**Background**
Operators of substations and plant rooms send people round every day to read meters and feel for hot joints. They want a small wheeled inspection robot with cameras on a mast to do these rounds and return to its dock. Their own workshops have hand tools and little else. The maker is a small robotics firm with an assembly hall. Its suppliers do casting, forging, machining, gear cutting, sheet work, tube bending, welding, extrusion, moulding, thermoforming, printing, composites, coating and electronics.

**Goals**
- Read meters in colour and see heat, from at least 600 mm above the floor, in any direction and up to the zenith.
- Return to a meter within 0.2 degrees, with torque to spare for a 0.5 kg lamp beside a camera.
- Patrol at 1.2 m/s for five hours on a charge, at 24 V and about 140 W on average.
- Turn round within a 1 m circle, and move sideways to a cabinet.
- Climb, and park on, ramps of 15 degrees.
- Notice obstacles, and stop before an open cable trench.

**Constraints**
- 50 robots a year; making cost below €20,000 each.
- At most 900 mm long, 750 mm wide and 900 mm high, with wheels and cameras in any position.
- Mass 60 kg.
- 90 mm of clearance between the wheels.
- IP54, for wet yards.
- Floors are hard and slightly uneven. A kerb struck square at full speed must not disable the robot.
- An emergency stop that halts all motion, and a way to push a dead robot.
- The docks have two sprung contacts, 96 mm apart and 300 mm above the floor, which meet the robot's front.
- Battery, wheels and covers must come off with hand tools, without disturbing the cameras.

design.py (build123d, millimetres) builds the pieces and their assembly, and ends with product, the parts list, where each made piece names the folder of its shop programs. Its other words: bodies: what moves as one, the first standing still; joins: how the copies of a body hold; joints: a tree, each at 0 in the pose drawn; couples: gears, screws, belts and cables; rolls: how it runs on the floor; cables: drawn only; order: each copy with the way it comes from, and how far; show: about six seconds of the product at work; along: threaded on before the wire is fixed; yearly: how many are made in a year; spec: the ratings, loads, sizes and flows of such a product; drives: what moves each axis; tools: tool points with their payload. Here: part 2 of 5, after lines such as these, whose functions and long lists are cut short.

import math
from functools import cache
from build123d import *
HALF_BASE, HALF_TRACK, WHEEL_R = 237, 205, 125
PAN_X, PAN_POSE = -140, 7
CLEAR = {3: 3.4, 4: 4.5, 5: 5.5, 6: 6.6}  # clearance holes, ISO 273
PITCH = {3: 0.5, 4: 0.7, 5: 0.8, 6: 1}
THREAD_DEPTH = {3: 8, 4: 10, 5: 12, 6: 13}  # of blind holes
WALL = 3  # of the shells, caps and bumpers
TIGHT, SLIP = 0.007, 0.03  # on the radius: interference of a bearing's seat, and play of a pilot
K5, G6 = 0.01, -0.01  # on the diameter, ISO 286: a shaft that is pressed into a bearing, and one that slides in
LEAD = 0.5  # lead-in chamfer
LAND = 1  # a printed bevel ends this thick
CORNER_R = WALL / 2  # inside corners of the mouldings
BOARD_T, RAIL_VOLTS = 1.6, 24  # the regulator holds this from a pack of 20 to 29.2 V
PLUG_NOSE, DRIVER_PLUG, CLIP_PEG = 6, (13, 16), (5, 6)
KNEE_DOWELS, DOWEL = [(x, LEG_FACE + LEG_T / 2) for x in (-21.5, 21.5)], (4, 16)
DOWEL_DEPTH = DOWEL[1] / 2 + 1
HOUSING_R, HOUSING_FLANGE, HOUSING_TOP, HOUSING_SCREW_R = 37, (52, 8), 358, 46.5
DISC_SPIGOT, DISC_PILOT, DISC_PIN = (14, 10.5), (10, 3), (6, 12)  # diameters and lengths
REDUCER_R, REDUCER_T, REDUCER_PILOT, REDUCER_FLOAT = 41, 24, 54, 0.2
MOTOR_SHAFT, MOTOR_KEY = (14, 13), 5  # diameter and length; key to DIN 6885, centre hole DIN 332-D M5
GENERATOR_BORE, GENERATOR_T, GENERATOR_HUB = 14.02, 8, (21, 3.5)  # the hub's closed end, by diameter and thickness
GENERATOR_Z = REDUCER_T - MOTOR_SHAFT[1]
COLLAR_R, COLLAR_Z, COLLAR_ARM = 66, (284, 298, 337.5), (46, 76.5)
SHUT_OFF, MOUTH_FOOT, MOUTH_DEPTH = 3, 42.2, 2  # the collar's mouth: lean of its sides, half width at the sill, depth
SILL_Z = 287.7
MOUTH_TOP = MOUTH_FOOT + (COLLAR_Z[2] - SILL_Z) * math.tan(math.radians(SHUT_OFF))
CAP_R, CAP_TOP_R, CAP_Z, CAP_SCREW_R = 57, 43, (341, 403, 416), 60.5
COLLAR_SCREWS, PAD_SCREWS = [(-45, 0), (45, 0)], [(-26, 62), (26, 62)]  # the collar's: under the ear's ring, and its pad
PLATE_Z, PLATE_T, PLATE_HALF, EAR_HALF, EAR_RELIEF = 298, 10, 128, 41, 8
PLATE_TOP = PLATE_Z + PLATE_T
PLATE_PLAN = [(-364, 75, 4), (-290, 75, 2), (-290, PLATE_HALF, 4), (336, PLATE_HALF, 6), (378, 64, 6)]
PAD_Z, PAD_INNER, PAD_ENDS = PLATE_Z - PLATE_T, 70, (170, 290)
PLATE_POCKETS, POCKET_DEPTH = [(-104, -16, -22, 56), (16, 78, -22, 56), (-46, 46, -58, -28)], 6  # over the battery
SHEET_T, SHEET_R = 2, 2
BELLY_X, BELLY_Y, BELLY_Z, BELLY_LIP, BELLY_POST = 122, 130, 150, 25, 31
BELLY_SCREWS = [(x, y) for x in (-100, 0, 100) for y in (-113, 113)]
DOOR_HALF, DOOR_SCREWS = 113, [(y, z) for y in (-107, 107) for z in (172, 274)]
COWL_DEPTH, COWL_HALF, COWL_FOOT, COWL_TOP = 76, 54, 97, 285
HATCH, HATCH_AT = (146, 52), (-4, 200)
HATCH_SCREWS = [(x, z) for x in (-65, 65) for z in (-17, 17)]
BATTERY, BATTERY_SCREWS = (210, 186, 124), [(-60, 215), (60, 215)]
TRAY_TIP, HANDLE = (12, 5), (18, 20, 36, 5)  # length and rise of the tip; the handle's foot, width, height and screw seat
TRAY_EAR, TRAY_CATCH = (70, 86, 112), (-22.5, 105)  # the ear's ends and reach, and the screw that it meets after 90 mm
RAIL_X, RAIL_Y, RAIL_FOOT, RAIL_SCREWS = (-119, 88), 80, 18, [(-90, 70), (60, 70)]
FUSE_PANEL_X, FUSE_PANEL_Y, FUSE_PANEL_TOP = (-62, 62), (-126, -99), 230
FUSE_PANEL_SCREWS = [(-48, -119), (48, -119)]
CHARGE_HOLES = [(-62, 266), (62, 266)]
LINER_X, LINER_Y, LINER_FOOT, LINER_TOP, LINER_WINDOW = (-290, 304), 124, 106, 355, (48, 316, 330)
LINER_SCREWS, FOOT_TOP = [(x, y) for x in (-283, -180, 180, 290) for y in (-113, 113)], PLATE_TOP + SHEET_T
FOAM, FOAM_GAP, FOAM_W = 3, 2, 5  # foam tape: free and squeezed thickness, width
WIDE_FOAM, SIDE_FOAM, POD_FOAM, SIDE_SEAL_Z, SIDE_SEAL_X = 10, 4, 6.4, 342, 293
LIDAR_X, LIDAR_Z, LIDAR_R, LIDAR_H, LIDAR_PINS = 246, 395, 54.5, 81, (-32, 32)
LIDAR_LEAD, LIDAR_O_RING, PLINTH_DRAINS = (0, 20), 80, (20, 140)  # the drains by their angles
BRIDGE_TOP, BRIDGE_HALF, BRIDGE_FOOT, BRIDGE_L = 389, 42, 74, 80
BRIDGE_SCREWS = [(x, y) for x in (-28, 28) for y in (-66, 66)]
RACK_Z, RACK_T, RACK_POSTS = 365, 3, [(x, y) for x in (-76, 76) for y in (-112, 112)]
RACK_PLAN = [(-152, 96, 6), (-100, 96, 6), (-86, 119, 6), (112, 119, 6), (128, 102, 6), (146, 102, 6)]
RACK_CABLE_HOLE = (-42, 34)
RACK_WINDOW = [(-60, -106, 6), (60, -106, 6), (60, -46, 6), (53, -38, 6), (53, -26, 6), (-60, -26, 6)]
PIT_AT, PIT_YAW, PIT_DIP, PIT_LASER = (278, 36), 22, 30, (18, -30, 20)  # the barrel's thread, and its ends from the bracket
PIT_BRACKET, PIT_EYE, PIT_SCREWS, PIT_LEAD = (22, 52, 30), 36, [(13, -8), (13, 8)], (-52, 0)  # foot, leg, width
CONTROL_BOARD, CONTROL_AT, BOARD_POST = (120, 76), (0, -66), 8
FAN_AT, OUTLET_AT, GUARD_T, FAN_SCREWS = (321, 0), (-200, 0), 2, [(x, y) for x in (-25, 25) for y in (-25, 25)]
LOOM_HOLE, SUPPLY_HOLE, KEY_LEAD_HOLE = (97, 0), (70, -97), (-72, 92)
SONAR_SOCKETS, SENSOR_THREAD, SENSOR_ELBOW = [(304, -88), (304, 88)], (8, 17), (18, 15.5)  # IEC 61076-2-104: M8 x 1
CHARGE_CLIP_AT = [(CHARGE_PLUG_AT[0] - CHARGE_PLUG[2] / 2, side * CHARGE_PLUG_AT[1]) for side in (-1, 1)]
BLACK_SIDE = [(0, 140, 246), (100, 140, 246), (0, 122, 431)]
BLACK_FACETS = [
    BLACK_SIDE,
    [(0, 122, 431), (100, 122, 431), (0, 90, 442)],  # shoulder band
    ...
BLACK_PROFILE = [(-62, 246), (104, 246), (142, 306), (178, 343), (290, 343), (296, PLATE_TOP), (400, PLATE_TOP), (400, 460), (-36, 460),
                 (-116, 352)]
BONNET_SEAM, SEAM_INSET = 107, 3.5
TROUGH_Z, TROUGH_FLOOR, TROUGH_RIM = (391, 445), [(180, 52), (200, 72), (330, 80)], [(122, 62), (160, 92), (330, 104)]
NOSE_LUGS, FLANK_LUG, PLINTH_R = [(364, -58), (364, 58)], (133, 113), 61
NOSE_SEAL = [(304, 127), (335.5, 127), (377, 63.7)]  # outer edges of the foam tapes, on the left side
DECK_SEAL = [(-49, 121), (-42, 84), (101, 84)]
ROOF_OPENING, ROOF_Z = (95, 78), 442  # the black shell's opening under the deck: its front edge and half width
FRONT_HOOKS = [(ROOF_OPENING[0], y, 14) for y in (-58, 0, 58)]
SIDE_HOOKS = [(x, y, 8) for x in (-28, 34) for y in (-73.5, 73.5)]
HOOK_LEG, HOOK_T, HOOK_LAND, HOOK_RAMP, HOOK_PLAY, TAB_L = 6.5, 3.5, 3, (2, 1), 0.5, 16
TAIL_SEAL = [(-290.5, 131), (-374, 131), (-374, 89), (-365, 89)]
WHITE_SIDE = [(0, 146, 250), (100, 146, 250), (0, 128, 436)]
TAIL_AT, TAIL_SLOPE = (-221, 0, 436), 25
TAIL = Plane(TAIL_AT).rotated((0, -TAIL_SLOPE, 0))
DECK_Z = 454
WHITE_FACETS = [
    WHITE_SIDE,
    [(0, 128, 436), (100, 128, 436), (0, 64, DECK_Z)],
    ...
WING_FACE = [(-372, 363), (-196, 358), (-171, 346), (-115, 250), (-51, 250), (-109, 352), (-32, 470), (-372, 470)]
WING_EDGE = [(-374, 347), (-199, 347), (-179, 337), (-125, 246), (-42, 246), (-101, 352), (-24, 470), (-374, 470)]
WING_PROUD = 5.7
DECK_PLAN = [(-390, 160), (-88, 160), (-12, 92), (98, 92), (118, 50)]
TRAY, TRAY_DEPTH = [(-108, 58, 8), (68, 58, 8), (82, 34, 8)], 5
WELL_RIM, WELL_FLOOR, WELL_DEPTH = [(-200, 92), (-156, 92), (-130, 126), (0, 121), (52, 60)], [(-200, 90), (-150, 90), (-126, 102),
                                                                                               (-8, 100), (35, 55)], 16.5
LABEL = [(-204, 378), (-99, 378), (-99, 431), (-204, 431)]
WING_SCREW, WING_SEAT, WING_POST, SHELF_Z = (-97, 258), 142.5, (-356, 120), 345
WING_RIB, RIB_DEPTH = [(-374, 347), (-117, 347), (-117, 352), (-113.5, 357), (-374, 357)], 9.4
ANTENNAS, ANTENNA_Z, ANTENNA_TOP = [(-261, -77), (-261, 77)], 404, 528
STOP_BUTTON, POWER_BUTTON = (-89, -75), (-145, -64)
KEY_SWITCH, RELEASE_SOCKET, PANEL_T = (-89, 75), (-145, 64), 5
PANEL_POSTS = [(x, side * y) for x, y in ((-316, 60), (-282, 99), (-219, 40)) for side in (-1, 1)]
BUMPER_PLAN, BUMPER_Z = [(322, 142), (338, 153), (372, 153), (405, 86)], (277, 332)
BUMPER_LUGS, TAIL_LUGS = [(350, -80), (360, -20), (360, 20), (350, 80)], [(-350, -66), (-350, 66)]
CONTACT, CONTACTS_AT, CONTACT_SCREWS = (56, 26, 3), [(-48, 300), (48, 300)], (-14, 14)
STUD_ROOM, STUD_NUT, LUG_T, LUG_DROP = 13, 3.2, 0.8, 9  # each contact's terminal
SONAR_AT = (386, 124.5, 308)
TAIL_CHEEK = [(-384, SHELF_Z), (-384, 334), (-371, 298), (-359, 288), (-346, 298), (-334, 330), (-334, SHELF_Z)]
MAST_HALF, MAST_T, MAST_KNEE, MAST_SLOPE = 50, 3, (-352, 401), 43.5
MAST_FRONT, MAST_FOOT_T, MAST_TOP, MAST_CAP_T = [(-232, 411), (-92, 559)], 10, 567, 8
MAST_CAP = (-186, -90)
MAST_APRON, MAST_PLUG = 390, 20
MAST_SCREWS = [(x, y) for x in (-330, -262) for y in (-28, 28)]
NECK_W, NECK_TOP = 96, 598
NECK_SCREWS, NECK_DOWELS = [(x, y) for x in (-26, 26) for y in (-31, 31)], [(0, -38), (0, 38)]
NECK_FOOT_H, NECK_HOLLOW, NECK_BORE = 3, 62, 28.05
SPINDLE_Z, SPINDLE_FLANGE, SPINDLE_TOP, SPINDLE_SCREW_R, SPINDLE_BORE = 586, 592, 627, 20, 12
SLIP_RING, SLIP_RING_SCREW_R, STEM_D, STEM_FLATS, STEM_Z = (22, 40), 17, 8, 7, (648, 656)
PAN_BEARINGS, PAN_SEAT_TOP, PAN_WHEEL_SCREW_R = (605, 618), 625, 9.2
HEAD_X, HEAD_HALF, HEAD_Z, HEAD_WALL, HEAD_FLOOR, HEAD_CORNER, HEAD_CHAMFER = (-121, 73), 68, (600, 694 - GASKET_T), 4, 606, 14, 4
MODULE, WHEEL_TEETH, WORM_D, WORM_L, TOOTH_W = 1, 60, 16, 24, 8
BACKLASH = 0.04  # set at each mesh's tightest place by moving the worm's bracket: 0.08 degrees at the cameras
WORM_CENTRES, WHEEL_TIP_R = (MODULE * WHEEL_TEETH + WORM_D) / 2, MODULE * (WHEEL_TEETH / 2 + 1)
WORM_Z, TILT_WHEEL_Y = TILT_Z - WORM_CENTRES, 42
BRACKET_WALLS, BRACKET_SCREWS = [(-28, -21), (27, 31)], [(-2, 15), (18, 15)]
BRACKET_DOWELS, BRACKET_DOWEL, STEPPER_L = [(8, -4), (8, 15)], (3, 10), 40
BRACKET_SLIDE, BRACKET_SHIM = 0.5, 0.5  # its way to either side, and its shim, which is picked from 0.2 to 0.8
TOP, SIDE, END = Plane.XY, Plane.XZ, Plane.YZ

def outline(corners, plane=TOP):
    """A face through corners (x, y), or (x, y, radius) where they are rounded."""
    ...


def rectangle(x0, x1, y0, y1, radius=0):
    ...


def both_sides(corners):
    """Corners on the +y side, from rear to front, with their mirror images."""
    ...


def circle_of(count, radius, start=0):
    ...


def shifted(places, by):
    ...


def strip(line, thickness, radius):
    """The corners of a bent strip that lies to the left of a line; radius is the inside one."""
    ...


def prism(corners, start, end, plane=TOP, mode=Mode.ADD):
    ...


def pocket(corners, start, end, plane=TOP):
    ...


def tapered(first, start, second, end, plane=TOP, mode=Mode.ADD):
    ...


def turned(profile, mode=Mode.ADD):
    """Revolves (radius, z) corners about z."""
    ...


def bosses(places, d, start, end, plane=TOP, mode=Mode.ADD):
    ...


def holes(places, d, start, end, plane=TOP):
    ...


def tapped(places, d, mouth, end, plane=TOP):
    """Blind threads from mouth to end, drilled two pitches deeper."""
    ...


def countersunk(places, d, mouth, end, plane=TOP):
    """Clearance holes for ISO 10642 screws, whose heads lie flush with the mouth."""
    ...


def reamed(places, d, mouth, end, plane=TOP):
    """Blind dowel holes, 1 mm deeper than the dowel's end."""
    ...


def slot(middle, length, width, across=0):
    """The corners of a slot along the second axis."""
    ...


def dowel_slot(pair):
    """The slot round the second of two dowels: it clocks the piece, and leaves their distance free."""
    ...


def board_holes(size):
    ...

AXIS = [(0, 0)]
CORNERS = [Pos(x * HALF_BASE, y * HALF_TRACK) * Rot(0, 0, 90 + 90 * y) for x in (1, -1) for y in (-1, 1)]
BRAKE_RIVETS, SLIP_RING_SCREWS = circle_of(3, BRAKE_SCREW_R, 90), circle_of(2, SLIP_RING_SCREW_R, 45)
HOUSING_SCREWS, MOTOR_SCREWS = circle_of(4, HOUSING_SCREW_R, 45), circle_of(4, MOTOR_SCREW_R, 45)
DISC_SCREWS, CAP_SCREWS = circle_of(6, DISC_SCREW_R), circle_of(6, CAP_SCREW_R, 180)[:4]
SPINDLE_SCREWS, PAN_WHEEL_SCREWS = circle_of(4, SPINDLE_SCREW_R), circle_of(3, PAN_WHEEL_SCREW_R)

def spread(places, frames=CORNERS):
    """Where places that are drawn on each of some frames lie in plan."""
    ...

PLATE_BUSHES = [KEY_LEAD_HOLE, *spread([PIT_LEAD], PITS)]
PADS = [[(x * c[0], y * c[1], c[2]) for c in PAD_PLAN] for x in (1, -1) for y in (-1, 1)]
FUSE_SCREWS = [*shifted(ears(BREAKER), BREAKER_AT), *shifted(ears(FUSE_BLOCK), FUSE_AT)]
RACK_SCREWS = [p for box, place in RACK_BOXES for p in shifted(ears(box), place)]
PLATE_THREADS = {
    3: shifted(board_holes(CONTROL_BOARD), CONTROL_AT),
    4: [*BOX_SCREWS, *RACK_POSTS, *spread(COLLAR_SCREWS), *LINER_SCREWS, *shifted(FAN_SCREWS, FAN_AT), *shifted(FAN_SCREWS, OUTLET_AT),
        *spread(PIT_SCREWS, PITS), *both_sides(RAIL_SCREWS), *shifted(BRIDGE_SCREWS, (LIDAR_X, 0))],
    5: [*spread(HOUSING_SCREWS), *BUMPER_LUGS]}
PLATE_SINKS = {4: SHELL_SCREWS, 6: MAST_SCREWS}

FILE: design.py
def make_reducer_output():
    with BuildPart() as output:
        turned([(0, -1), (22.95, -1), (22.95, 9.05), (24.5, 9.05), (24.5, 20), (23.5, 20), (23.5, 10), (0, 10)])
        holes(DISC_SCREWS, 4, -1, 8)
        holes(AXIS, DISC_PILOT[0], -1, DISC_PILOT[1])
        holes(AXIS, GENERATOR_HUB[0] + 2, GENERATOR_Z - GENERATOR_HUB[1] - 1, GENERATOR_Z)
    return output.part


def make_steering_motor():
    """Flat servo motor: square flange, round body, and a cable outlet that looks down."""
    with BuildPart() as motor:
        prism(rectangle(-30, 30, -30, 30, 6), 0, 6)
        turned([(0, -2.5), (24.97, -2.5), (24.97, 0), (29, 0), (29, 29), (28, 30), (0, 30)])
        prism(rectangle(-18, -6, 20, 45, 1), 8, 18)
        holes(AXIS, 14.1, -2.5, 4)
        holes(AXIS, 36, 4, 24)
        holes(MOTOR_SCREWS, CLEAR[5], 0, 6)
    return motor.part


def make_steering_rotor():
    shaft, end = MOTOR_SHAFT[0] / 2, -MOTOR_SHAFT[1]
    with BuildPart() as rotor:
        turned([(0, end), (shaft - LEAD, end), (shaft, end + LEAD), (shaft, 4.1), (17.6, 4.1), (17.6, 23.9), (0, 23.9)])
        prism(rectangle(-MOTOR_KEY / 2, MOTOR_KEY / 2, 0, shaft + 2), end, -4)
        holes(AXIS, 5, end, end + THREAD_DEPTH[5])
    return rotor.part


def make_wave_generator():
    """Slides on to the motor's keyed shaft, and a screw draws it against the shaft's end: the motor's bearings take no force."""
    bore, hub, floor = GENERATOR_BORE / 2, GENERATOR_HUB[0] / 2, -GENERATOR_HUB[1]
    with BuildPart() as generator:
        turned([(0, floor), (hub, floor), (hub, 0), (23.45, 0), (23.45, GENERATOR_T), (bore + LEAD, GENERATOR_T),
                (bore, GENERATOR_T - LEAD), (bore, 0), (0, 0)])
        pocket(rectangle(-MOTOR_KEY / 2, MOTOR_KEY / 2, 0, 9.3), 0, GENERATOR_T)
        countersunk(AXIS, 5, floor, 0)
    return generator.part


def make_angle_sensor():
    with BuildPart() as sensor:
        turned([(0, 24), (3, 24), (3, REDUCER_R), (4.5, REDUCER_R), (4.5, REDUCER_R + 6), (0, REDUCER_R + 6)])
    return sensor.part


def hexagon(radius, inset=0):
    return circle_of(6, radius - inset / math.cos(math.pi / 6), 180)


def pod_plan(radius, inset=0, longer=0):
    """A hexagon with the arm that reaches to the body."""
    corners, half = hexagon(radius, inset)[:4], COLLAR_ARM[0] - inset
    y, end = (corners[3][0] - half) * math.tan(math.pi / 3), COLLAR_ARM[1] - inset + longer
    return [*corners, (half, y), (half, end), (-half, end), (-half, y)]


def draft(start, end):
    """How far a wall leans between two heights at one degree."""
    return abs(end - start) * math.tan(math.radians(1))


def drafted(places, d, tip, root, mode=Mode.ADD):
    """Round bosses or core pins that are d across at their tips."""
    with Locations(*[Pos(x, y, root) * Rot(180 * (tip < root), 0, 0) for x, y in places]):
        Cone(d / 2 + draft(tip, root), d / 2, abs(tip - root), align=(Align.CENTER, Align.CENTER, Align.MIN), mode=mode)


def mouth_plan(half):
    """The collar's flared mouth, and the core's tongue that leaves through it, where they are 2 x half wide."""
    start, end = COLLAR_ARM[1] - MOUTH_DEPTH, COLLAR_ARM[1] + 2 * WALL + half - MOUTH_FOOT
    side = [(half - 2 * WALL, start - 2 * WALL), (half, start), (half, end)]
    return side + [(-x, y) for x, y in side[::-1]]


def collar_room():
    """Its mouth widens toward the top, so that core and cavity shut on a slope."""
    bottom, knuckle, top = COLLAR_Z
    lean, end = WALL + draft(knuckle, top), COLLAR_ARM[1]
    with BuildPart() as room:
        tapered(pod_plan(COLLAR_R, lean, 6), knuckle + 1, pod_plan(COLLAR_R, WALL, 6), top)
        tapered(pod_plan(COLLAR_R - 11.5, lean + 0.3, 6), bottom + WALL, pod_plan(COLLAR_R, lean, 6), knuckle + 1)
        fillet(room.edges().filter_by(TOP).filter_by_position(Axis.Z, bottom, top - 1), CORNER_R)
        drafted(CAP_SCREWS, 8, top, bottom, Mode.SUBTRACT)
        fillet(room.edges(Select.NEW).filter_by(lambda e: e.center().Z < top - 1), CORNER_R / 2)
        drafted(COLLAR_SCREWS, 11, PLATE_Z, bottom, Mode.SUBTRACT)
        drafted(PAD_SCREWS, 11, PAD_Z, bottom, Mode.SUBTRACT)
        pocket([(end - WALL - 1, bottom), (end + 10, bottom), (end + 10, SILL_Z), (end - WALL - 0.6, SILL_Z)], -50, 50, END)
        tapered(mouth_plan(MOUTH_FOOT), SILL_Z, mouth_plan(MOUTH_TOP), top)
        bosses(CAP_SCREWS, 4, top - 7, top)
    return room.part


def make_collar():
    """Hexagonal cup round the base plate's ear; it is open toward the body."""
    bottom, knuckle, top = COLLAR_Z
    lean = draft(knuckle, top)
    with BuildPart() as collar:
        tapered(pod_plan(COLLAR_R, lean), knuckle, pod_plan(COLLAR_R), top)
        tapered(pod_plan(COLLAR_R - 13, lean + 0.3), bottom, pod_plan(COLLAR_R, lean), knuckle)
        add(collar_room(), mode=Mode.SUBTRACT)
        drafted(CAP_SCREWS, 3.4, top - 7, bottom, Mode.SUBTRACT)
        holes([*COLLAR_SCREWS, *PAD_SCREWS], CLEAR[4], bottom, PLATE_Z)
        drafted(COLLAR_SCREWS, 7.6, PLATE_Z - WALL, bottom, Mode.SUBTRACT)
        holes(AXIS, 2 * HOUSING_R + 1, bottom, bottom + WALL)
    return collar.part


def cap_room():
    seat, (rim, shoulder, top) = COLLAR_Z[2], CAP_Z
    lean = WALL + draft(rim, shoulder)
    with BuildPart() as room:
        tapered(hexagon(CAP_R, WALL), seat, hexagon(CAP_R, lean), shoulder - 1)
        tapered(hexagon(CAP_R, lean), shoulder - 1, hexagon(CAP_TOP_R, 1.2), top - WALL)
        fillet(room.edges().filter_by(lambda e: e.center().Z > seat + 1), 1)
    return room.part


def make_steering_cap():
    """Hexagonal, with a chamfered top; its flange is also the lid of the collar's arm."""
    seat, (rim, shoulder, top) = COLLAR_Z[2], CAP_Z
    lean = draft(rim, shoulder)
    with BuildPart() as cap:
        tapered(hexagon(CAP_R), rim, hexagon(CAP_R, lean), shoulder)
        tapered(hexagon(CAP_R, lean), shoulder, hexagon(CAP_TOP_R), top)
        fillet(cap.edges().filter_by(lambda e: e.center().Z > rim + 1), 1.2)
        tapered(pod_plan(COLLAR_R), seat, pod_plan(COLLAR_R, draft(seat, rim)), rim)
        fillet(cap.faces().filter_by(TOP).sort_by(Axis.Z)[1].inner_wires()[0].edges(), CORNER_R)
        add(cap_room(), mode=Mode.SUBTRACT)
        holes(CAP_SCREWS, CLEAR[3], seat, rim)
        holes(CAP_SCREWS, 6, rim - 1.5, rim + CORNER_R)
    return cap.part


# ---- Frame
def base_plate_blank():
    with BuildPart() as blank:
        prism(both_sides(PLATE_PLAN), PAD_Z, PLATE_TOP)
        ear = prism(rectangle(-EAR_HALF, EAR_HALF, 0, 90), PAD_Z, PLATE_TOP, mode=Mode.PRIVATE)
        with Locations(*CORNERS):
            add(ear)
        bosses(spread(AXIS), 2 * HOUSING_FLANGE[0], PAD_Z, PLATE_TOP)
        roots = spread([(side * (EAR_HALF + EAR_RELIEF), HALF_TRACK - PLATE_HALF) for side in (-1, 1)])
        holes(roots, 2 * EAR_RELIEF, PAD_Z, PLATE_TOP)
        holes([FAN_AT, OUTLET_AT], 54, PAD_Z, PLATE_TOP)
    return blank.part


def make_base_plate():
    """Carries everything. Its four ears are bored for the steering housings and run into it by round reliefs;
    they and their roots keep the stock's thickness, and the rest of the underside is milled away."""
    with BuildPart() as underside:
        prism(rectangle(-400, 400, -300, 300), PAD_Z, PLATE_Z)
        for pad in PADS:
            pocket(pad, PAD_Z, PLATE_Z)
    with BuildPart() as plate:
        add(base_plate_blank())
        add(underside.part, mode=Mode.SUBTRACT)
        for limits in PLATE_POCKETS:
            pocket(rectangle(*limits, 11), PLATE_Z, PLATE_Z + POCKET_DEPTH)
        for places, d in ((spread(AXIS), 2 * HOUSING_R), ([LOOM_HOLE], 20), ([SUPPLY_HOLE, *PLATE_BUSHES], 12),
                          (SONAR_SOCKETS, SENSOR_THREAD[0]), (BELLY_SCREWS, CLEAR[5])):
            holes(places, d, PAD_Z, PLATE_TOP)
        for d, places in PLATE_THREADS.items():
            tapped(places, d, PLATE_TOP, PLATE_Z - 2 * PITCH[d])
        tapped(spread(PAD_SCREWS), 4, PAD_Z, PAD_Z + THREAD_DEPTH[4])
        holes(CHARGE_CLIP_AT, CLIP_PEG[0], PLATE_Z, PLATE_Z + CLIP_PEG[1] + 1)
        for d, places in PLATE_SINKS.items():
            countersunk(places, d, PLATE_Z, PLATE_TOP)
    return plate.part


def make_belly_box():
    """The battery compartment: a channel with lips under the base plate and a door post at each corner."""
    bend = SHEET_T + SHEET_R
    section = [(BELLY_LIP - BELLY_Y, PLATE_Z), (-BELLY_Y, PLATE_Z), (-BELLY_Y, BELLY_Z), (BELLY_Y, BELLY_Z), (BELLY_Y, PLATE_Z),
               (BELLY_Y - BELLY_LIP, PLATE_Z)]
    with BuildPart() as box:
        prism(strip(section, SHEET_T, SHEET_R), bend + 2 - BELLY_X, BELLY_X - bend - 2, END)
        prism(rectangle(-BELLY_X, BELLY_X, bend + 3 - BELLY_Y, BELLY_Y - bend - 3), BELLY_Z, BELLY_Z + SHEET_T)
        for x in (-1, 1):
            for y in (-1, 1):
                post = [(x * BELLY_X, y * (BELLY_Y - BELLY_POST)), (x * BELLY_X, y * BELLY_Y), (x * (BELLY_X - 10), y * BELLY_Y)]
                prism(strip(post[::x * y], SHEET_T, SHEET_R), BELLY_Z + bend + 6, PLATE_Z - bend - 6)
        pocket(rectangle(HATCH_AT[0] - 56, HATCH_AT[0] + 56, HATCH_AT[1] - 18, HATCH_AT[1] + 18, 5), -BELLY_Y, BELLY_Y, SIDE)
        holes(shifted(HATCH_SCREWS, HATCH_AT), 5.4, -BELLY_Y, BELLY_Y, SIDE)
        holes([WING_SCREW], 7.1, -BELLY_Y, BELLY_Y, SIDE)
        holes(DOOR_SCREWS, 5.4, -BELLY_X, BELLY_X, END)
        holes(BELLY_SCREWS, 6.4, PLATE_Z - SHEET_T, PLATE_Z)
        holes(FUSE_PANEL_SCREWS, CLEAR[5], BELLY_Z, BELLY_Z + SHEET_T)
        holes([TRAY_CATCH], 6.4, BELLY_Z, BELLY_Z + SHEET_T)
    return box.part


def make_belly_front():
    with BuildPart() as front:
        prism(rectangle(-DOOR_HALF, DOOR_HALF, BELLY_Z, PLATE_Z - 1, 3), 0, SHEET_T)
        holes(DOOR_SCREWS, CLEAR[4], 0, SHEET_T)
        holes(CHARGE_HOLES, 10, 0, SHEET_T)
    return front.part


def make_belly_cowl():
    """Tapers the chassis box between two wheels, clear of their swing; x runs from the cover that it is screwed over."""
    bend, end = SHEET_T + SHEET_R, COWL_DEPTH
    half = [(SHEET_T, DOOR_HALF), (SHEET_T, COWL_FOOT), (end, COWL_HALF)]
    with BuildPart() as cowl:
        prism(strip(both_sides(half), SHEET_T, SHEET_R), BELLY_Z + bend + 1, COWL_TOP)
        prism(strip([(end - 8, BELLY_Z), (end, BELLY_Z), (end, BELLY_Z + 10)], SHEET_T, SHEET_R), 6 - COWL_HALF, COWL_HALF - 6, SIDE)
        prism(both_sides([(0, COWL_FOOT, 1), (end - 8, COWL_HALF + 3, 1)]), BELLY_Z, BELLY_Z + SHEET_T)
        holes(DOOR_SCREWS, CLEAR[4], 0, SHEET_T, END)
    return cowl.part


def make_side_hatch():
    with BuildPart() as hatch:
        prism(rectangle(-HATCH[0] / 2, HATCH[0] / 2, -HATCH[1] / 2, HATCH[1] / 2, 6), 0, SHEET_T)
        holes(HATCH_SCREWS, CLEAR[4], 0, SHEET_T)
    return hatch.part


def make_battery_tray():
    """Slides out rearward on the compartment's floor; its upright end is the door, whose corners pass under the base plate's pads.
    Its tip is turned up to ride on to the floor, and its ear meets the catch screw while the box still carries the pack."""
    floor, door, half, tip = BELLY_Z + SHEET_T, -BELLY_X - SHEET_T, BATTERY[1] / 2 + 3, BATTERY[0] - BELLY_X + 2
    section = [(door, PLATE_Z - 1), (door, floor), (tip, floor), (tip + TRAY_TIP[0], floor + TRAY_TIP[1])]
    with BuildPart() as tray:
        prism(strip(section, SHEET_T, SHEET_R), -half, half, SIDE)
        prism(rectangle(-DOOR_HALF, DOOR_HALF, floor + 8, PLATE_Z - 1), door, -BELLY_X, END)
        prism(rectangle(*TRAY_EAR[:2], half - 1, TRAY_EAR[2]), floor, floor + SHEET_T)
        for side in (-1, 1):
            pocket(rectangle(side * (PAD_INNER - 3), side * BELLY_Y, PAD_Z - 1.5, PLATE_TOP, 3), door, -BELLY_X, END)
        holes(DOOR_SCREWS, CLEAR[4], door, -BELLY_X, END)
        holes(BATTERY_SCREWS, CLEAR[5], door, -BELLY_X, END)
    return tray.part


def battery_rail(side):
    """Hangs 1 mm over the pack, so that it can't tip on its way out; the rear end slopes to lead it in."""
    edge, rear = BELLY_Z + 2 * SHEET_T + BATTERY[2] + 1, RAIL_X[0]
    section = [(side * RAIL_Y, edge), (side * RAIL_Y, PLATE_Z), (side * (RAIL_Y - RAIL_FOOT), PLATE_Z)]
    with BuildPart() as rail:
        prism(strip(section[::side], SHEET_T, SHEET_R), *RAIL_X, END)
        pocket([(rear, edge), (rear + 20, edge), (rear, edge + 7)], -BELLY_Y, BELLY_Y, SIDE)
        holes(both_sides(RAIL_SCREWS), CLEAR[4], PLATE_Z - SHEET_T, PLATE_Z)
    return rail.part


def make_right_rail():
    return battery_rail(-1)


def make_left_rail():
    return battery_rail(1)


def make_fuse_panel():
    """Stands beside the pack and holds breaker and fuses just behind the right hatch."""
    (toe, back), floor = FUSE_PANEL_Y, BELLY_Z + SHEET_T
    with BuildPart() as panel:
        prism(strip([(toe, floor), (back, floor), (back, FUSE_PANEL_TOP)], SHEET_T, SHEET_R), *FUSE_PANEL_X, END)
        holes(FUSE_PANEL_SCREWS, 6.4, floor, floor + SHEET_T)
        holes(FUSE_SCREWS, 5.4, -back, SHEET_T - back, SIDE)
    return panel.part


PIT_SLOPE = Vector(0, -1).rotate(Axis.Z, -PIT_DIP)  # down the bracket's leg, as x and z
PIT_BEAM = Pos(PIT_SLOPE.X * PIT_EYE, 0, PIT_SLOPE.Y * PIT_EYE) * Rot(0, 90 + PIT_DIP, 0)  # z runs along the beam


def make_laser_bracket():
    """Screwed under the base plate; its leg stands square to the beam."""
    foot, leg, width = PIT_BRACKET
    with BuildPart() as bracket:
        prism(strip([(foot, 0), (0, 0), (PIT_SLOPE.X * leg, PIT_SLOPE.Y * leg)], SHEET_T, SHEET_R), -width / 2, width / 2, SIDE)
        holes(PIT_SCREWS, CLEAR[4], -SHEET_T, 0)
        holes(AXIS, PIT_LASER[0] + 0.4, 0, SHEET_T, Plane(PIT_BEAM))
    return bracket.part


def side_liner(side):
    """The side wall of the electronics bay, with a window into each pod; side is 1 on the left."""
    width, low, high = LINER_WINDOW
    section = [(side * LINER_FOOT, PLATE_TOP), (side * LINER_Y, PLATE_TOP), (side * LINER_Y, LINER_TOP)]
    with BuildPart() as liner:
        prism(strip(section[::side], SHEET_T, SHEET_R), *LINER_X, END)
        for x in (-HALF_BASE, HALF_BASE):
            pocket(rectangle(x - width / 2, x + width / 2, low, high, 4), -LINER_Y, LINER_Y, SIDE)
        holes([*LINER_SCREWS, *RACK_POSTS, *both_sides([FLANK_LUG])], CLEAR[4], PLATE_TOP, FOOT_TOP)
        holes(BELLY_SCREWS, CLEAR[5], PLATE_TOP, FOOT_TOP)
    return liner.part


def make_right_liner():
    return side_liner(-1)


def make_left_liner():
    return side_liner(1)


def make_lidar_bridge():
    half, foot = BRIDGE_HALF, BRIDGE_FOOT
    section = [(foot, PLATE_TOP + 3), (half, PLATE_TOP + 3), (half, BRIDGE_TOP), (-half, BRIDGE_TOP), (-half, PLATE_TOP + 3),
               (-foot, PLATE_TOP + 3)]
    with BuildPart() as bridge:
        prism(strip(section, 3, 3), -BRIDGE_L / 2, BRIDGE_L / 2, END)
        holes(BRIDGE_SCREWS, CLEAR[4], PLATE_TOP, PLATE_TOP + 3)
        holes(AXIS, CLEAR[6], BRIDGE_TOP - 3, BRIDGE_TOP)
        holes([(x, 0) for x in LIDAR_PINS], 4.3, BRIDGE_TOP - 3, BRIDGE_TOP)
        holes([LIDAR_LEAD], 14, BRIDGE_TOP - 3, BRIDGE_TOP)
    return bridge.part


def make_lidar_plinth():
    """A cup round the lidar's foot, clocked to it and to the bridge by two pegs. An O-ring under the lidar keeps rain from
    the holes in its floor, and two slots let it out on to the bonnet."""
    floor, groove = LIDAR_Z - BRIDGE_TOP, LIDAR_O_RING / 2 + 1
    with BuildPart() as plinth:
        turned([(3.3, 0), (PLINTH_R, 0), (PLINTH_R, floor), (PLINTH_R - 1, 22, 2), (LIDAR_R + 0.4, 22), (LIDAR_R + 0.4, floor),
                (3.3, floor)])
        bosses([(x, 0) for x in LIDAR_PINS], 3.8, -3, floor + 3)
        holes([LIDAR_LEAD], 14, 0, floor)
        turned(rectangle(groove - 1.4, groove + 1.4, floor - 1.5, floor), Mode.SUBTRACT)
        drain = prism(rectangle(LIDAR_R - 8, PLINTH_R + 1, -3, 3), floor - 0.8, floor + 2.5, mode=Mode.PRIVATE)
        with Locations(*[Rot(0, 0, angle) for angle in PLINTH_DRAINS]):
            add(drain, mode=Mode.SUBTRACT)
    return plinth.part

def make_rack():
    """Its window leaves all the control board's sockets open from above."""
    with BuildPart() as rack:
        prism(both_sides(RACK_PLAN), 0, RACK_T)
        pocket(RACK_WINDOW, 0, RACK_T)
        holes(RACK_POSTS, CLEAR[4], 0, RACK_T)
        holes(RACK_SCREWS, 5.4, 0, RACK_T)
        holes([RACK_CABLE_HOLE], 24, 0, RACK_T)
    return rack.part


def make_control_board():
    """Fuses of the small rails, 5 V supply, and the controller between the computer's RS-485 and the drivers' CAN."""
    length, width = CONTROL_BOARD
    with BuildPart() as board:
        prism(rectangle(-length / 2, length / 2, -width / 2, width / 2), 0, BOARD_T)
        holes(board_holes(CONTROL_BOARD), 3.2, 0, BOARD_T)
    return board.part


def make_charging_contact():
    """Two screws hold it on the bumper. The stud in its middle carries the current, and clamps metal only."""
    length, width, thickness = CONTACT
    with BuildPart() as contact:
        prism(rectangle(-length / 2, length / 2, -width / 2, width / 2, 4), 0, thickness)
        countersunk([(x, 0) for x in CONTACT_SCREWS], 3, thickness, 0)
        countersunk(AXIS, 4, thickness, 0)
    return contact.part


# ---- Shells
def facet(corners, side=1):
    """The plane through three corners, looking out of the body."""
    a, b, c = (Vector(x, side * y, z) for x, y, z in corners)
    normal = (b - a).cross(c - a)
    return Plane(a, z_dir=normal if normal.dot(a - Vector(0, 0, 330)) > 0 else -normal)


def faceted(facets, inset=0, radius=0):
    """A block cut by the facets and their mirror images, moved inward by inset, with creases of that radius."""
    with BuildPart() as body:
        with Locations((0, 0, 350)):
            Box(900, 400, 300)
        for corners in facets:
            for side in (1, -1):
                split(bisect_by=facet(corners, side).offset(-inset - radius), keep=Keep.BOTTOM)
        if radius:
            offset(amount=radius, kind=Kind.ARC)
    return body.part


def band(half, width):
    """A band across the body that lies to the right of a line on the left side and of its mirror image."""
    return [c[:2] for c in strip(half + [(x, -y) for x, y in half[::-1]], -width, 0)]


def trough(grow):
    """The hollow in the bonnet in which the lidar stands."""
    floor, rim = ([(x - grow, y + grow) for x, y in half] for half in (TROUGH_FLOOR, TROUGH_RIM))
    return tapered(both_sides(floor), TROUGH_Z[0] - grow, both_sides(rim), TROUGH_Z[1], mode=Mode.PRIVATE)


@cache
def black_shell():
    """Nose and flanks as one skin, which is printed in three sections, bonded and painted."""
    skin, ledge, eye = faceted(BLACK_FACETS, radius=2.5), PLATE_TOP + FOAM_GAP, 2 * (PLINTH_R + FOAM_GAP)
    with BuildPart() as room:
        add(faceted(BLACK_FACETS, WALL))
        add(trough(WALL), mode=Mode.SUBTRACT)
        for x, y in NOSE_LUGS:
            pocket(rectangle(x - 7, 390, y - 7, y + 7), ledge, PLATE_TOP + 14)
        holes(NOSE_LUGS, 11, PLATE_TOP, ledge)
        pocket(band([(x + 1, y + 9) if x < 310 else (x + 5, y + 9) for x, y in NOSE_SEAL], 16), ledge, ledge + WALL)
        holes(both_sides([FLANK_LUG]), 12, FOOT_TOP, LINER_TOP + 17)
        for side in (-1, 1):
            pocket(rectangle(FLANK_LUG[0] - 5, FLANK_LUG[0] + 5, side * FLANK_LUG[1], side * 140), LINER_TOP + 2, LINER_TOP + 17)
            pocket(rectangle(LINER_X[1] - 7, LINER_X[1] + 1, side * (LINER_Y + 2.7), side * 140), PLATE_TOP, LINER_TOP - 4)
    with BuildPart() as shell:
        add(skin)
        add(trough(0), mode=Mode.SUBTRACT)
        add(room.part, mode=Mode.SUBTRACT)
        prism(BLACK_PROFILE, -200, 200, SIDE, Mode.INTERSECT)
        pocket(rectangle(-200, ROOF_OPENING[0], -ROOF_OPENING[1], ROOF_OPENING[1]), 400, 460)
        for x, y, width in SIDE_HOOKS:
            prism(rectangle(x, x + TAB_L, y - math.copysign(width / 2 + 1, y), math.copysign(ROOF_OPENING[1], y)), ROOF_Z - WALL, ROOF_Z)
        bosses([(LIDAR_X, 0)], eye + 4, BRIDGE_TOP - 2, BRIDGE_TOP + 4)
        holes([(LIDAR_X, 0)], eye, 380, 400)
        holes(NOSE_LUGS, 5, PLATE_TOP, PLATE_TOP + 9)
        holes(both_sides([FLANK_LUG]), 5, FOOT_TOP, FOOT_TOP + 9)
    return shell.part


def shoulder_seam(side):
    """The plane in which bonnet and flank butt, square to the shoulder's slope; it looks at the bonnet."""
    slope = facet(BLACK_FACETS[2], side)
    seam = slope.intersect(facet(BLACK_SIDE, side).offset(-SEAM_INSET))
    across = slope.z_dir.cross(seam.direction)
    return Plane(seam.position, z_dir=across if across.Z > 0 else -across)


@cache
def bonnet_region():
    """The seams run along the shoulder's crease and end behind the steering caps."""
    with BuildPart() as region:
        prism(rectangle(BONNET_SEAM, HALF_BASE, -200, 200), LINER_TOP + 18, 500)
        for side in (-1, 1):
            split(bisect_by=shoulder_seam(side))
        prism(rectangle(HALF_BASE, 450, -200, 200), 200, 500)
        prism(rectangle(BONNET_SEAM - 20, BONNET_SEAM + 1, -ROOF_OPENING[1], ROOF_OPENING[1]), 400, 500)
    return region.part


def make_bonnet():
    with BuildPart() as bonnet:
        add(black_shell())
        add(bonnet_region(), mode=Mode.INTERSECT)
    return bonnet.part


@cache
def make_left_flank():
    with BuildPart() as flank:
        add(black_shell())
        add(bonnet_region(), mode=Mode.SUBTRACT)
        split(bisect_by=SIDE, keep=Keep.BOTTOM)
    return flank.part


def mirrored(part):
    with BuildPart() as other:
        add(part)
        mirror(about=SIDE, mode=Mode.REPLACE)
    return other.part


def make_right_flank():
    return mirrored(make_left_flank())


def on_wing(corners, depth):
    """A side view's outline, laid on the left wing's leaning face at that depth."""
    (_, y0, z0), _, (_, y1, z1) = WHITE_SIDE
    lean = (y1 - y0) / (z1 - z0)
    with BuildLine() as line:
        Polyline([(x, y0 + lean * (z - z0) - depth * math.hypot(1, lean), z) for x, z in corners], close=True)
    return Face(line.wire())


def widened(half, grow):
    return both_sides([(x + (grow if x > -100 else -grow), y + grow) for x, y in half])


def well(grow, depth):
    """The funnel in the tail that leads down to the tail panel."""
    return tapered(widened(WELL_FLOOR, grow), -depth, widened(WELL_RIM, grow), 0.5, TAIL, Mode.PRIVATE)


def deck_seam(height):
    """The way of the deck's seal, up to that height above the black shell."""
    with BuildPart() as seam:
        prism(band(DECK_SEAL, FOAM_W), 425, DECK_Z)
        add(faceted(BLACK_FACETS[1:4:2], -height), mode=Mode.INTERSECT)
    return seam.part


@cache
def white_top():
    """Deck and tail between the wings, with a rib that presses on the deck's seal."""
    end = WING_EDGE[0][0]
    with BuildPart() as room:
        add(faceted([*WHITE_FACETS[1:]], WALL))
        add(well(WALL + 1, WELL_DEPTH), mode=Mode.SUBTRACT)
        pocket(both_sides([(x + math.copysign(WALL, x), y + WALL, r) for x, y, r in TRAY]), DECK_Z - TRAY_DEPTH - WALL, DECK_Z)
        pocket(rectangle(-500, end + WALL, -200, 200), 300, DECK_Z)
        pocket(band(DECK_SEAL, FOAM_W), 426, DECK_Z)
    with BuildPart() as top:
        add(faceted(WHITE_FACETS, radius=2.5))
        add(room.part, mode=Mode.SUBTRACT)
        add(well(0, WELL_DEPTH - LAND), mode=Mode.SUBTRACT)
        pocket(widened(WELL_FLOOR, 0), -WELL_DEPTH - 0.5, LAND - WELL_DEPTH, TAIL)
        pocket(rectangle(end, end + 8, -89.5, 89.5), 340, 356)
        add(deck_seam(FOAM_GAP), mode=Mode.SUBTRACT)
        tapered(both_sides([(x - math.copysign(6, x), y - 6, r - 2) for x, y, r in TRAY]), DECK_Z - TRAY_DEPTH, both_sides(TRAY),
                DECK_Z + 0.5, mode=Mode.SUBTRACT)
        prism(both_sides(DECK_PLAN), WING_EDGE[0][1], 460, mode=Mode.INTERSECT)
        add(faceted([WHITE_SIDE], WING_PROUD), mode=Mode.INTERSECT)
        split(bisect_by=END.offset(end))
    return top.part


def deck_hook(edge):
    """A hook that points forward under an edge of the black roof, seen from the side; its ramp draws the deck down."""
    back, throat, land, tip = edge - HOOK_PLAY - HOOK_LEG, edge - HOOK_PLAY, edge + HOOK_LAND, edge + HOOK_LAND + HOOK_RAMP[0]
    face, web = ROOF_Z - WALL, ROOF_Z + FOAM + 0.5
    return [(back, face - HOOK_T), (tip, face - HOOK_T), (tip, face - HOOK_RAMP[1]), (land, face), (throat, face), (throat, web),
            (land, web), (land, DECK_Z), (back, DECK_Z)]


def make_deck():
    """Seven hooks inside the seal hold it down on the foam; the white shell slides forward into them, and its screws keep it there."""
    with BuildPart() as hooks:
        for edge, y, width in FRONT_HOOKS + SIDE_HOOKS:
            prism(deck_hook(edge), y - width / 2, y + width / 2, SIDE)
        add(faceted(WHITE_FACETS[1:], 1), mode=Mode.INTERSECT)
    with BuildPart() as deck:
        add(white_top())
        split(bisect_by=END.offset(TAIL_AT[0] - 4))
        add(hooks.part)
    return deck.part


@cache
def make_left_wing():
    """Bevelled all round, with a label recess, a notch for its screw, a rib for the seals, and the tail's ridge on a post."""
    x, z = WING_SCREW
    with BuildPart() as ridge:
        add(white_top())
        split(bisect_by=END.offset(TAIL_AT[0] - 4), keep=Keep.BOTTOM)
        split(bisect_by=SIDE, keep=Keep.BOTTOM)
    with BuildPart() as post:
        bosses([WING_POST], 12, SHELF_Z, 385)
        split(bisect_by=TAIL.offset(-2), keep=Keep.BOTTOM)
    with BuildPart() as wing:
        loft([on_wing(WING_EDGE, WING_PROUD), on_wing(WING_EDGE, WING_PROUD - LAND), on_wing(WING_FACE, -0.2)], ruled=True)
        add(faceted(WHITE_FACETS, radius=2.5), mode=Mode.INTERSECT)
        loft([on_wing(LABEL, 1.5), on_wing(LABEL, -1)], ruled=True, mode=Mode.SUBTRACT)
        loft([on_wing(WING_RIB, RIB_DEPTH), on_wing(WING_RIB, WING_PROUD)], ruled=True)
        add([ridge.part, post.part])
        pocket(slot(z - 8, 40, 13, x), -150, -WING_SEAT, SIDE)
        holes([WING_SCREW], 5, -150, -130, SIDE)
        pocket(rectangle(x - 6, x + 11, 240, z + 6), -140, -130, SIDE)
        holes([WING_POST], 5, SHELF_Z, SHELF_Z + 9)
    return wing.part


def make_right_wing():
    return mirrored(make_left_wing())


PANEL = TAIL.offset(-WELL_DEPTH - FOAM_GAP)


def round_mast(by):
    return rectangle(MAST_KNEE[0] - by, MAST_FRONT[0][0] + by, -MAST_HALF - by, MAST_HALF + by, by)


def make_tail_panel():
    """Stands on six posts round the mast, and drains on to the tail bumper; it carries the switches and the antennas."""
    with BuildPart() as panel:
        prism(both_sides([(-180, 108), (-2, 107), (42, 60)]), -PANEL_T, 0, PANEL)
        split(bisect_by=TOP.offset(SHELF_Z + FOAM_GAP))
        split(bisect_by=END.offset(panel.vertices().sort_by(Axis.X)[0].X + LAND / math.tan(math.radians(TAIL_SLOPE))))
        bosses(PANEL_POSTS, 11, PLATE_TOP, 430)
        split(bisect_by=PANEL, keep=Keep.BOTTOM)
        bosses(ANTENNAS, 24, ANTENNA_Z - 19, ANTENNA_Z)
        pocket(round_mast(FOAM_GAP), 330, 440)
        holes(ANTENNAS, 12.4, 380, ANTENNA_Z)
        holes([STOP_BUTTON], 22.4, -PANEL_T, 0, PANEL)  # IEC 60947-5-1: 22 mm push button
        holes([POWER_BUTTON, KEY_SWITCH, RELEASE_SOCKET], 16.4, -PANEL_T, 0, PANEL)
        holes(PANEL_POSTS, 5, PLATE_TOP, PLATE_TOP + 9)
    return panel.part


def sonar_plane(side):
    (x0, y0), (x1, y1) = BUMPER_PLAN[2:]
    return Plane((SONAR_AT[0], side * SONAR_AT[1], SONAR_AT[2]), x_dir=(0, 0, 1), z_dir=(y0 - y1, side * (x1 - x0), 0))


def make_front_bumper():
    """An angular channel, open below, that wraps the nose."""
    (bottom, top), front = BUMPER_Z, BUMPER_PLAN[3][0]
    with BuildPart() as bumper:
        prism(both_sides(BUMPER_PLAN), bottom, top)
        chamfer(bumper.edges().group_by(Axis.Z)[-1], 2)
        pocket(both_sides([(325, 140), (339, 150), (370, 150), (front - WALL, 85)]), bottom, top - WALL - 0.5)
        pocket(both_sides([(300, 135), (338.5, 135), (384.8, 66.4)]), bottom, top)
        for x, y in BUMPER_LUGS:
            prism([(x - 9, PLATE_Z - 9), (front - 2, bottom), (front - 2, PLATE_Z), (x - 9, PLATE_Z)], -y - 7, -y + 7, SIDE)
        holes(BUMPER_LUGS, CLEAR[5], bottom, PLATE_Z)
        holes(BUMPER_LUGS, 10, bottom, PLATE_Z - 8)
        holes([(y + dy, z) for y, z in CONTACTS_AT for dy in CONTACT_SCREWS], CLEAR[3], front - WALL, front, END)
        holes(CONTACTS_AT, STUD_ROOM, front - WALL, front, END)
        for side in (-1, 1):
            holes(AXIS, 16.3, -6, 1, sonar_plane(side))
            holes(AXIS, 24, -10, -WALL, sonar_plane(side))
    return bumper.part


def make_tail_bumper():
    """Wraps the base plate's tail, and reaches under the wings by two shelves that end in pointed cheeks."""
    rear, (_, half, _), (step, _, _) = TAIL_CHEEK[0][0], *PLATE_PLAN[:2]
    inside, shelf = half + 0.5, SHELF_Z - WALL
    with BuildPart() as bumper:
        prism([*TAIL_CHEEK[:3], (-365, PLATE_Z), (-365, 302), (-369, 302), (rear + WALL, 334.5), (rear + WALL, SHELF_Z)], -130, 130, SIDE)
        prism([(rear, 344), (rear + 9, 344), (rear + 9, 358), (rear + 2, 358), (rear, 356)], -88, 88, SIDE)
        prism(rectangle(rear + 1, MAST_KNEE[0] - 5, -inside, inside), shelf, SHELF_Z)
        for y in (-45, 45):
            pocket(rectangle(y - 10, y + 10, SHELF_Z, SHELF_Z + 4), rear, rear + 9, END)  # rain leaves here
        for side in (-1, 1):
            prism(TAIL_CHEEK, side * 129, side * 134, SIDE)
            prism([(rear + 1, SHELF_Z), (rear + 1, 334), (-370, 300), (step - 0.5, 300), (step - 0.5, SHELF_Z)], side * inside,
                  side * (inside + WALL), SIDE)
            prism(rectangle(rear + 1, step - 0.5, side * inside, side * 131), shelf, SHELF_Z)
            prism(rectangle(step - 0.5 - WALL, step - 0.5, side * inside, side * PLATE_HALF), 300, SHELF_Z)
        for x, y in TAIL_LUGS:
            prism([(-372, PLATE_TOP), (x + 7, PLATE_TOP), (x + 7, PLATE_TOP + 12), (-376, PLATE_TOP + 12)], -y - 7, -y + 7, SIDE)
        holes(TAIL_LUGS, 5, PLATE_TOP, PLATE_TOP + 9)
        holes(both_sides([WING_POST]), CLEAR[4], shelf, SHELF_Z)
    return bumper.part


# ---- Weather seals: self-adhesive closed-cell foam, drawn at its free thickness and squeezed by a quarter to a third
def make_side_seal():
    """Along the top of a liner and down its front end, against wing, flank and bonnet."""
    rear, x, z = LINER_X[0], SIDE_SEAL_X, SIDE_SEAL_Z
    with BuildPart() as seal:
        prism([c[:2] for c in strip([(rear, z), (x, z), (x, PLATE_TOP)], WIDE_FOAM, 0)], 0, SIDE_FOAM)
    return seal.part


def make_pod_seal():
    """On a liner, against the open end of collar and cap."""
    half, top, wall = COLLAR_ARM[0] - WIDE_FOAM, CAP_Z[0] - WIDE_FOAM, LINER_Y - HALF_TRACK
    with BuildPart() as seal:
        line = [(-half, PLATE_TOP), (-half, top), (half, top), (half, PLATE_TOP)]
        prism([c[:2] for c in strip(line, WIDE_FOAM, 0)], wall, wall + POD_FOAM, SIDE)
    return seal.part


def make_nose_seal():
    with BuildPart() as seal:
        prism(band(NOSE_SEAL, FOAM_W), PLATE_TOP, PLATE_TOP + FOAM)
    return seal.part


def make_deck_seal():
    with BuildPart() as seal:
        add(deck_seam(FOAM))
        add(deck_seam(0), mode=Mode.SUBTRACT)
    return seal.part


def make_tail_seal():
    with BuildPart() as seal:
        prism(band(TAIL_SEAL, -FOAM_W + 0.5), SHELF_Z, SHELF_Z + FOAM)
    return seal.part


def make_panel_seal():
    with BuildPart() as seal:
        prism(widened(WELL_FLOOR, FOAM_W), 0, FOAM, PANEL)
        pocket(widened(WELL_FLOOR, 0), 0, FOAM, PANEL)
        split(bisect_by=TOP.offset(SHELF_Z + FOAM))
    return seal.part


def make_mast_seal():
    with BuildPart() as seal:
        prism(round_mast(FOAM), 330, 440)
        pocket(round_mast(0), 330, 440)
        prism(rectangle(-200, 50, -60, 60), -PANEL_T, -1, PANEL, Mode.INTERSECT)
    return seal.part


# ---- Mast: a box of four plates between foot and cap, TIG welded and ground flush
MAST_HEEL = (MAST_KNEE[0], PLATE_TOP + MAST_FOOT_T)
MAST_NAPE = (MAST_KNEE[0] + (MAST_FRONT[1][1] - MAST_KNEE[1]) / math.tan(math.radians(MAST_SLOPE)), MAST_FRONT[1][1])


def make_mast_back():
    """The slanted back, with the heel folded from it."""
    with BuildPart() as back:
        prism(strip([MAST_NAPE, MAST_KNEE, MAST_HEEL], MAST_T, MAST_T), MAST_T - MAST_HALF, MAST_HALF - MAST_T, SIDE)
    return back.part


def make_mast_side():
    with BuildPart() as side:
        prism([MAST_HEEL, (MAST_FRONT[0][0], MAST_HEEL[1]), (*MAST_FRONT[0], MAST_T), MAST_FRONT[1], MAST_NAPE,
               (*MAST_KNEE, 2 * MAST_T)], 0, MAST_T)
    return side.part


def key_hole(x, y):
    """The place on the mast's front through which a key reaches the neck screw at x, y; z looks out of the mast."""
    (x0, z0), (x1, z1) = MAST_FRONT
    out = Vector(z1 - z0, 0, x0 - x1).normalized()
    outside = PAN_X + x + out.X * MAST_T / 2
    return Plane((outside, y, z0 + (outside - x0) * (z1 - z0) / (x1 - x0)), x_dir=(0, 1, 0), z_dir=out)


def make_mast_front():
    """The slanted front."""
    knee, top = (Vector(*p) for p in MAST_FRONT)
    end = top - (top - knee).normalized() * MAST_T
    with BuildPart() as front:
        prism(strip([(knee.X, MAST_APRON), MAST_FRONT[0], (end.X, end.Y)], MAST_T, MAST_T), MAST_T - MAST_HALF, MAST_HALF - MAST_T, SIDE)
        for place in NECK_SCREWS:
            holes(AXIS, MAST_PLUG, -MAST_T, 0, key_hole(*place))
    return front.part


def make_mast_foot():
    with BuildPart() as foot:
        prism(rectangle(MAST_KNEE[0], MAST_FRONT[0][0], -MAST_HALF, MAST_HALF, 1), 0, MAST_FOOT_T)
        holes(MAST_SCREWS, 6, 0, MAST_FOOT_T)
    return foot.part


def make_mast_cap():
    with BuildPart() as cap:
        prism(rectangle(MAST_CAP[0] - PAN_X, MAST_CAP[1] - PAN_X, -MAST_HALF, MAST_HALF, 3), 0, MAST_CAP_T)
        holes(NECK_SCREWS, CLEAR[6], 0, MAST_CAP_T)
        holes(NECK_DOWELS, DOWEL[0], 0, MAST_CAP_T)
        holes(AXIS, 36, 0, MAST_CAP_T)
    return cap.part


# ---- Pan and tilt
NECK_PLAN, NECK_FOOT = (rectangle(-half, half, -half, half, half - 36) for half in (NECK_W / 2, NECK_W / 2 - 4))


def make_pan_base():
    """Dowelled on the mast and screwed from below, so that the head comes off whole; the spindle's flange lies in its hollow."""
    with BuildPart() as base:
        prism(NECK_PLAN, MAST_TOP + NECK_FOOT_H, NECK_TOP)
        prism(NECK_FOOT, MAST_TOP, MAST_TOP + NECK_FOOT_H)
        holes(AXIS, NECK_HOLLOW, MAST_TOP, SPINDLE_FLANGE)
        holes(AXIS, NECK_BORE, MAST_TOP, NECK_TOP)
        holes(SPINDLE_SCREWS, 4, SPINDLE_Z, NECK_TOP)
        tapped(NECK_SCREWS, 6, MAST_TOP, MAST_TOP + THREAD_DEPTH[6] + 1)
        reamed(NECK_DOWELS[:1], DOWEL[0], MAST_TOP, MAST_TOP + DOWEL[1] / 2)
        extrude(Pos(0, 0, MAST_TOP) * dowel_slot(NECK_DOWELS), amount=DOWEL_DEPTH, mode=Mode.SUBTRACT)
    return base.part


def make_pan_spindle():
    """Stands still: the head turns on it. The slip ring hangs under it, and its stem runs up the bore."""
    bore, seat = SPINDLE_BORE / 2, (25 + K5) / 2
    with BuildPart() as spindle:
        turned([(bore + 1, SPINDLE_Z), (25, SPINDLE_Z), (25, SPINDLE_FLANGE), (14, SPINDLE_FLANGE), (14, PAN_BEARINGS[0] - 0.5),
                (13.5, PAN_BEARINGS[0]),
                (seat, PAN_BEARINGS[0]), (seat, SPINDLE_TOP - 0.5), (12, SPINDLE_TOP), (bore, SPINDLE_TOP), (bore, SPINDLE_Z + 1)])
        holes(SPINDLE_SCREWS, CLEAR[4], SPINDLE_Z, SPINDLE_FLANGE)
        holes(SLIP_RING_SCREWS, 3, SPINDLE_Z, SPINDLE_FLANGE)
        tapped(PAN_WHEEL_SCREWS, 3, SPINDLE_TOP, SPINDLE_TOP - THREAD_DEPTH[3])
    return spindle.part


def make_slip_ring():
    """A capsule on two ears; the mast's loom plugs into its foot."""
    (d, length), ear = SLIP_RING, SLIP_RING_SCREW_R + 4.5
    with BuildPart() as case:
        bosses(AXIS, d, SPINDLE_Z - length, SPINDLE_Z)
        prism(rectangle(-ear, ear, -4.5, 4.5, 4), SPINDLE_Z - 2, SPINDLE_Z, TOP.rotated((0, 0, 45)))
        holes(SLIP_RING_SCREWS, CLEAR[3], SPINDLE_Z - 2, SPINDLE_Z)
        holes(AXIS, STEM_D + 0.1, SPINDLE_Z - length + 8, SPINDLE_Z)
        holes(AXIS, d - 6, SPINDLE_Z - length + 8, SPINDLE_Z - 4)
    return case.part


def make_slip_ring_stem():
    """The stack of rings and its stem, whose flats lie in the head board's fork; its two plugs pass the spindle's bore."""
    d, length = SLIP_RING
    with BuildPart() as stem:
        bosses(AXIS, d - 7, SPINDLE_Z - length + 8.05, SPINDLE_Z - 4.05)
        bosses(AXIS, STEM_D, SPINDLE_Z - 5, STEM_Z[1])
        for side in (-1, 1):
            pocket(rectangle(-STEM_D, STEM_D, side * STEM_FLATS / 2, side * STEM_D), *STEM_Z)
    return stem.part


def make_pan_spacer():
    with BuildPart() as spacer:
        turned(rectangle(12.55, 14.3, 0, PAN_BEARINGS[1] - PAN_BEARINGS[0] - 7))
    return spacer.part


def worm_wheel_teeth():
    """Right-handed involute teeth about z = 0, with a gap on +x."""
    pitch_r = MODULE * WHEEL_TEETH / 2
    base_r, twist = pitch_r * math.cos(math.radians(20)), math.degrees(TOOTH_W * MODULE / WORM_D / pitch_r)
    radii = [pitch_r - 1.25 * MODULE, pitch_r, WHEEL_TIP_R + 0.2]

    def involute(r):
        angle = math.acos(base_r / r)
        return math.tan(angle) - angle

    gaps = [math.degrees((math.pi * MODULE / 2 + BACKLASH) / (2 * pitch_r) + involute(r) - involute(pitch_r)) for r in radii]
    with BuildSketch(TOP.offset(-TOOTH_W / 2)) as section:
        with BuildLine():
            for k in range(WHEEL_TEETH):
                start, step = 360 * k / WHEEL_TEETH - twist / 2, 360 / WHEEL_TEETH
                rising = [Vector(r, 0).rotate(Axis.Z, start + a) for r, a in zip(radii, gaps)]
                falling = [Vector(r, 0).rotate(Axis.Z, start + step - a) for r, a in zip(radii, gaps)]
                ThreePointArc(*rising)
                Line(rising[2], falling[2])
                ThreePointArc(*falling[::-1])
                Line(falling[0], rising[0].rotate(Axis.Z, step))
        make_face()
    return Solid.extrude_linear_with_rotation(section.sketch.face(), (0, 0, 0), (0, 0, TOOTH_W), twist)


def toothed(blank):
    """A worm wheel's blank with the gaps of its teeth cut out."""
    with BuildPart() as gaps:
        bosses(AXIS, 2 * WHEEL_TIP_R + 2, -TOOTH_W / 2, TOOTH_W / 2)
        add(worm_wheel_teeth(), mode=Mode.SUBTRACT)
    with BuildPart() as wheel:
        add(blank)
        add(gaps.part, mode=Mode.SUBTRACT)
    return wheel.part


PAN_HUB = PAN_SEAT_TOP - WORM_Z


def pan_wheel_blank():
    face, floor = TOOTH_W / 2, SPINDLE_TOP + 0.3 - WORM_Z
    with BuildPart() as blank:
        turned([(SPINDLE_BORE / 2, face), (SPINDLE_BORE / 2, floor), (12.53, floor), (12.53, PAN_HUB), (14.3, PAN_HUB), (14.3, -face),
                (WHEEL_TIP_R, -face), (WHEEL_TIP_R, face)])
        holes(PAN_WHEEL_SCREWS, CLEAR[3], PAN_HUB, face)
    return blank.part


def make_pan_wheel():
    """Screwed on the spindle's end, where its hub clamps the bearings; the worm walks round it."""
    return toothed(pan_wheel_blank())


TILT_SEAT = HEAD_HALF - 5  # inner faces of the tilt bearings
TILT_SET_SCREW = 11


def tilt_wheel_blank():
    face, end = TOOTH_W / 2, TILT_SEAT - TILT_WHEEL_Y
    with BuildPart() as blank:
        turned([(10.02, -face), (WHEEL_TIP_R, -face), (WHEEL_TIP_R, face), (17, face), (17, 17), (11.8, 17), (11.8, end), (10.02, end)])
        holes([(0, TILT_SET_SCREW)], 5, 0, 20, END)
    return blank.part


def make_tilt_wheel():
    return toothed(tilt_wheel_blank())


WORM_ENDS, WORM_HUB, WORM_SHAFT, WORM_SET_SCREW = (-32, 26), 13, 5, 20


def worm_blank():
    (tail, end), tip, half, hub, shaft = WORM_ENDS, WORM_D / 2 + MODULE, WORM_L / 2, WORM_HUB / 2, WORM_SHAFT / 2
    shoulder, crest = BRACKET_WALLS[0][1], half - (tip - hub)  # both ends of the thread are chamfered to below its root
    with BuildPart() as blank:
        turned([(0, tail), (shaft - LEAD, tail), (shaft - TIGHT, tail + LEAD), (shaft - TIGHT, shoulder), (4, shoulder), (4, -half),
                (hub, -half), (tip, -crest), (tip, crest), (hub, half), (hub, end), (shaft, end), (shaft, half), (0, half)])
        holes([(0, WORM_SET_SCREW)], 3, 0, tip, END)
    return blank.part


@cache
def make_worm():
    """One start, right-handed, self-locking. Its hub sits on the motor's shaft; a nut clamps its tail in a 625 bearing."""
    lead, tip, root = math.pi * MODULE, WORM_D / 2 + MODULE, WORM_D / 2 - 1.25 * MODULE
    widths = [(r, lead / 4 + (r - WORM_D / 2) * math.tan(math.radians(20))) for r in (root, tip + 0.3)]
    section = outline([(r, -w) for r, w in widths] + [(r, w) for r, w in widths[::-1]], SIDE)
    groove = Solid.sweep(section.face(), Edge.make_helix(lead, lead, WORM_D / 2), is_frenet=True)
    with BuildPart() as worm:
        add(worm_blank())
        for turn in range(-5, 5):
            add(Pos(0, 0, (turn + 0.5) * lead) * groove, mode=Mode.SUBTRACT)
    return worm.part


BRACKET_PLAN = [(BRACKET_WALLS[0][0], -10), (BRACKET_WALLS[1][0], -10, 5.5), (BRACKET_WALLS[1][0], -21), (BRACKET_WALLS[1][1], -21),
                (BRACKET_WALLS[1][1], 21), (-14, 21), (BRACKET_WALLS[0][0], 10)]
BRACKET_TAIL, BRACKET_TOPS = rectangle(*BRACKET_WALLS[0], -10, 10), (38, 48)


def bracket_slots(places, width):
    return [slot(y, width + 2 * BRACKET_SLIDE, width, x) for x, y in places]


BRACKET_GUIDES, BRACKET_SLOTS = bracket_slots(BRACKET_DOWELS, BRACKET_DOWEL[0] + 0.05), bracket_slots(BRACKET_SCREWS, CLEAR[4])
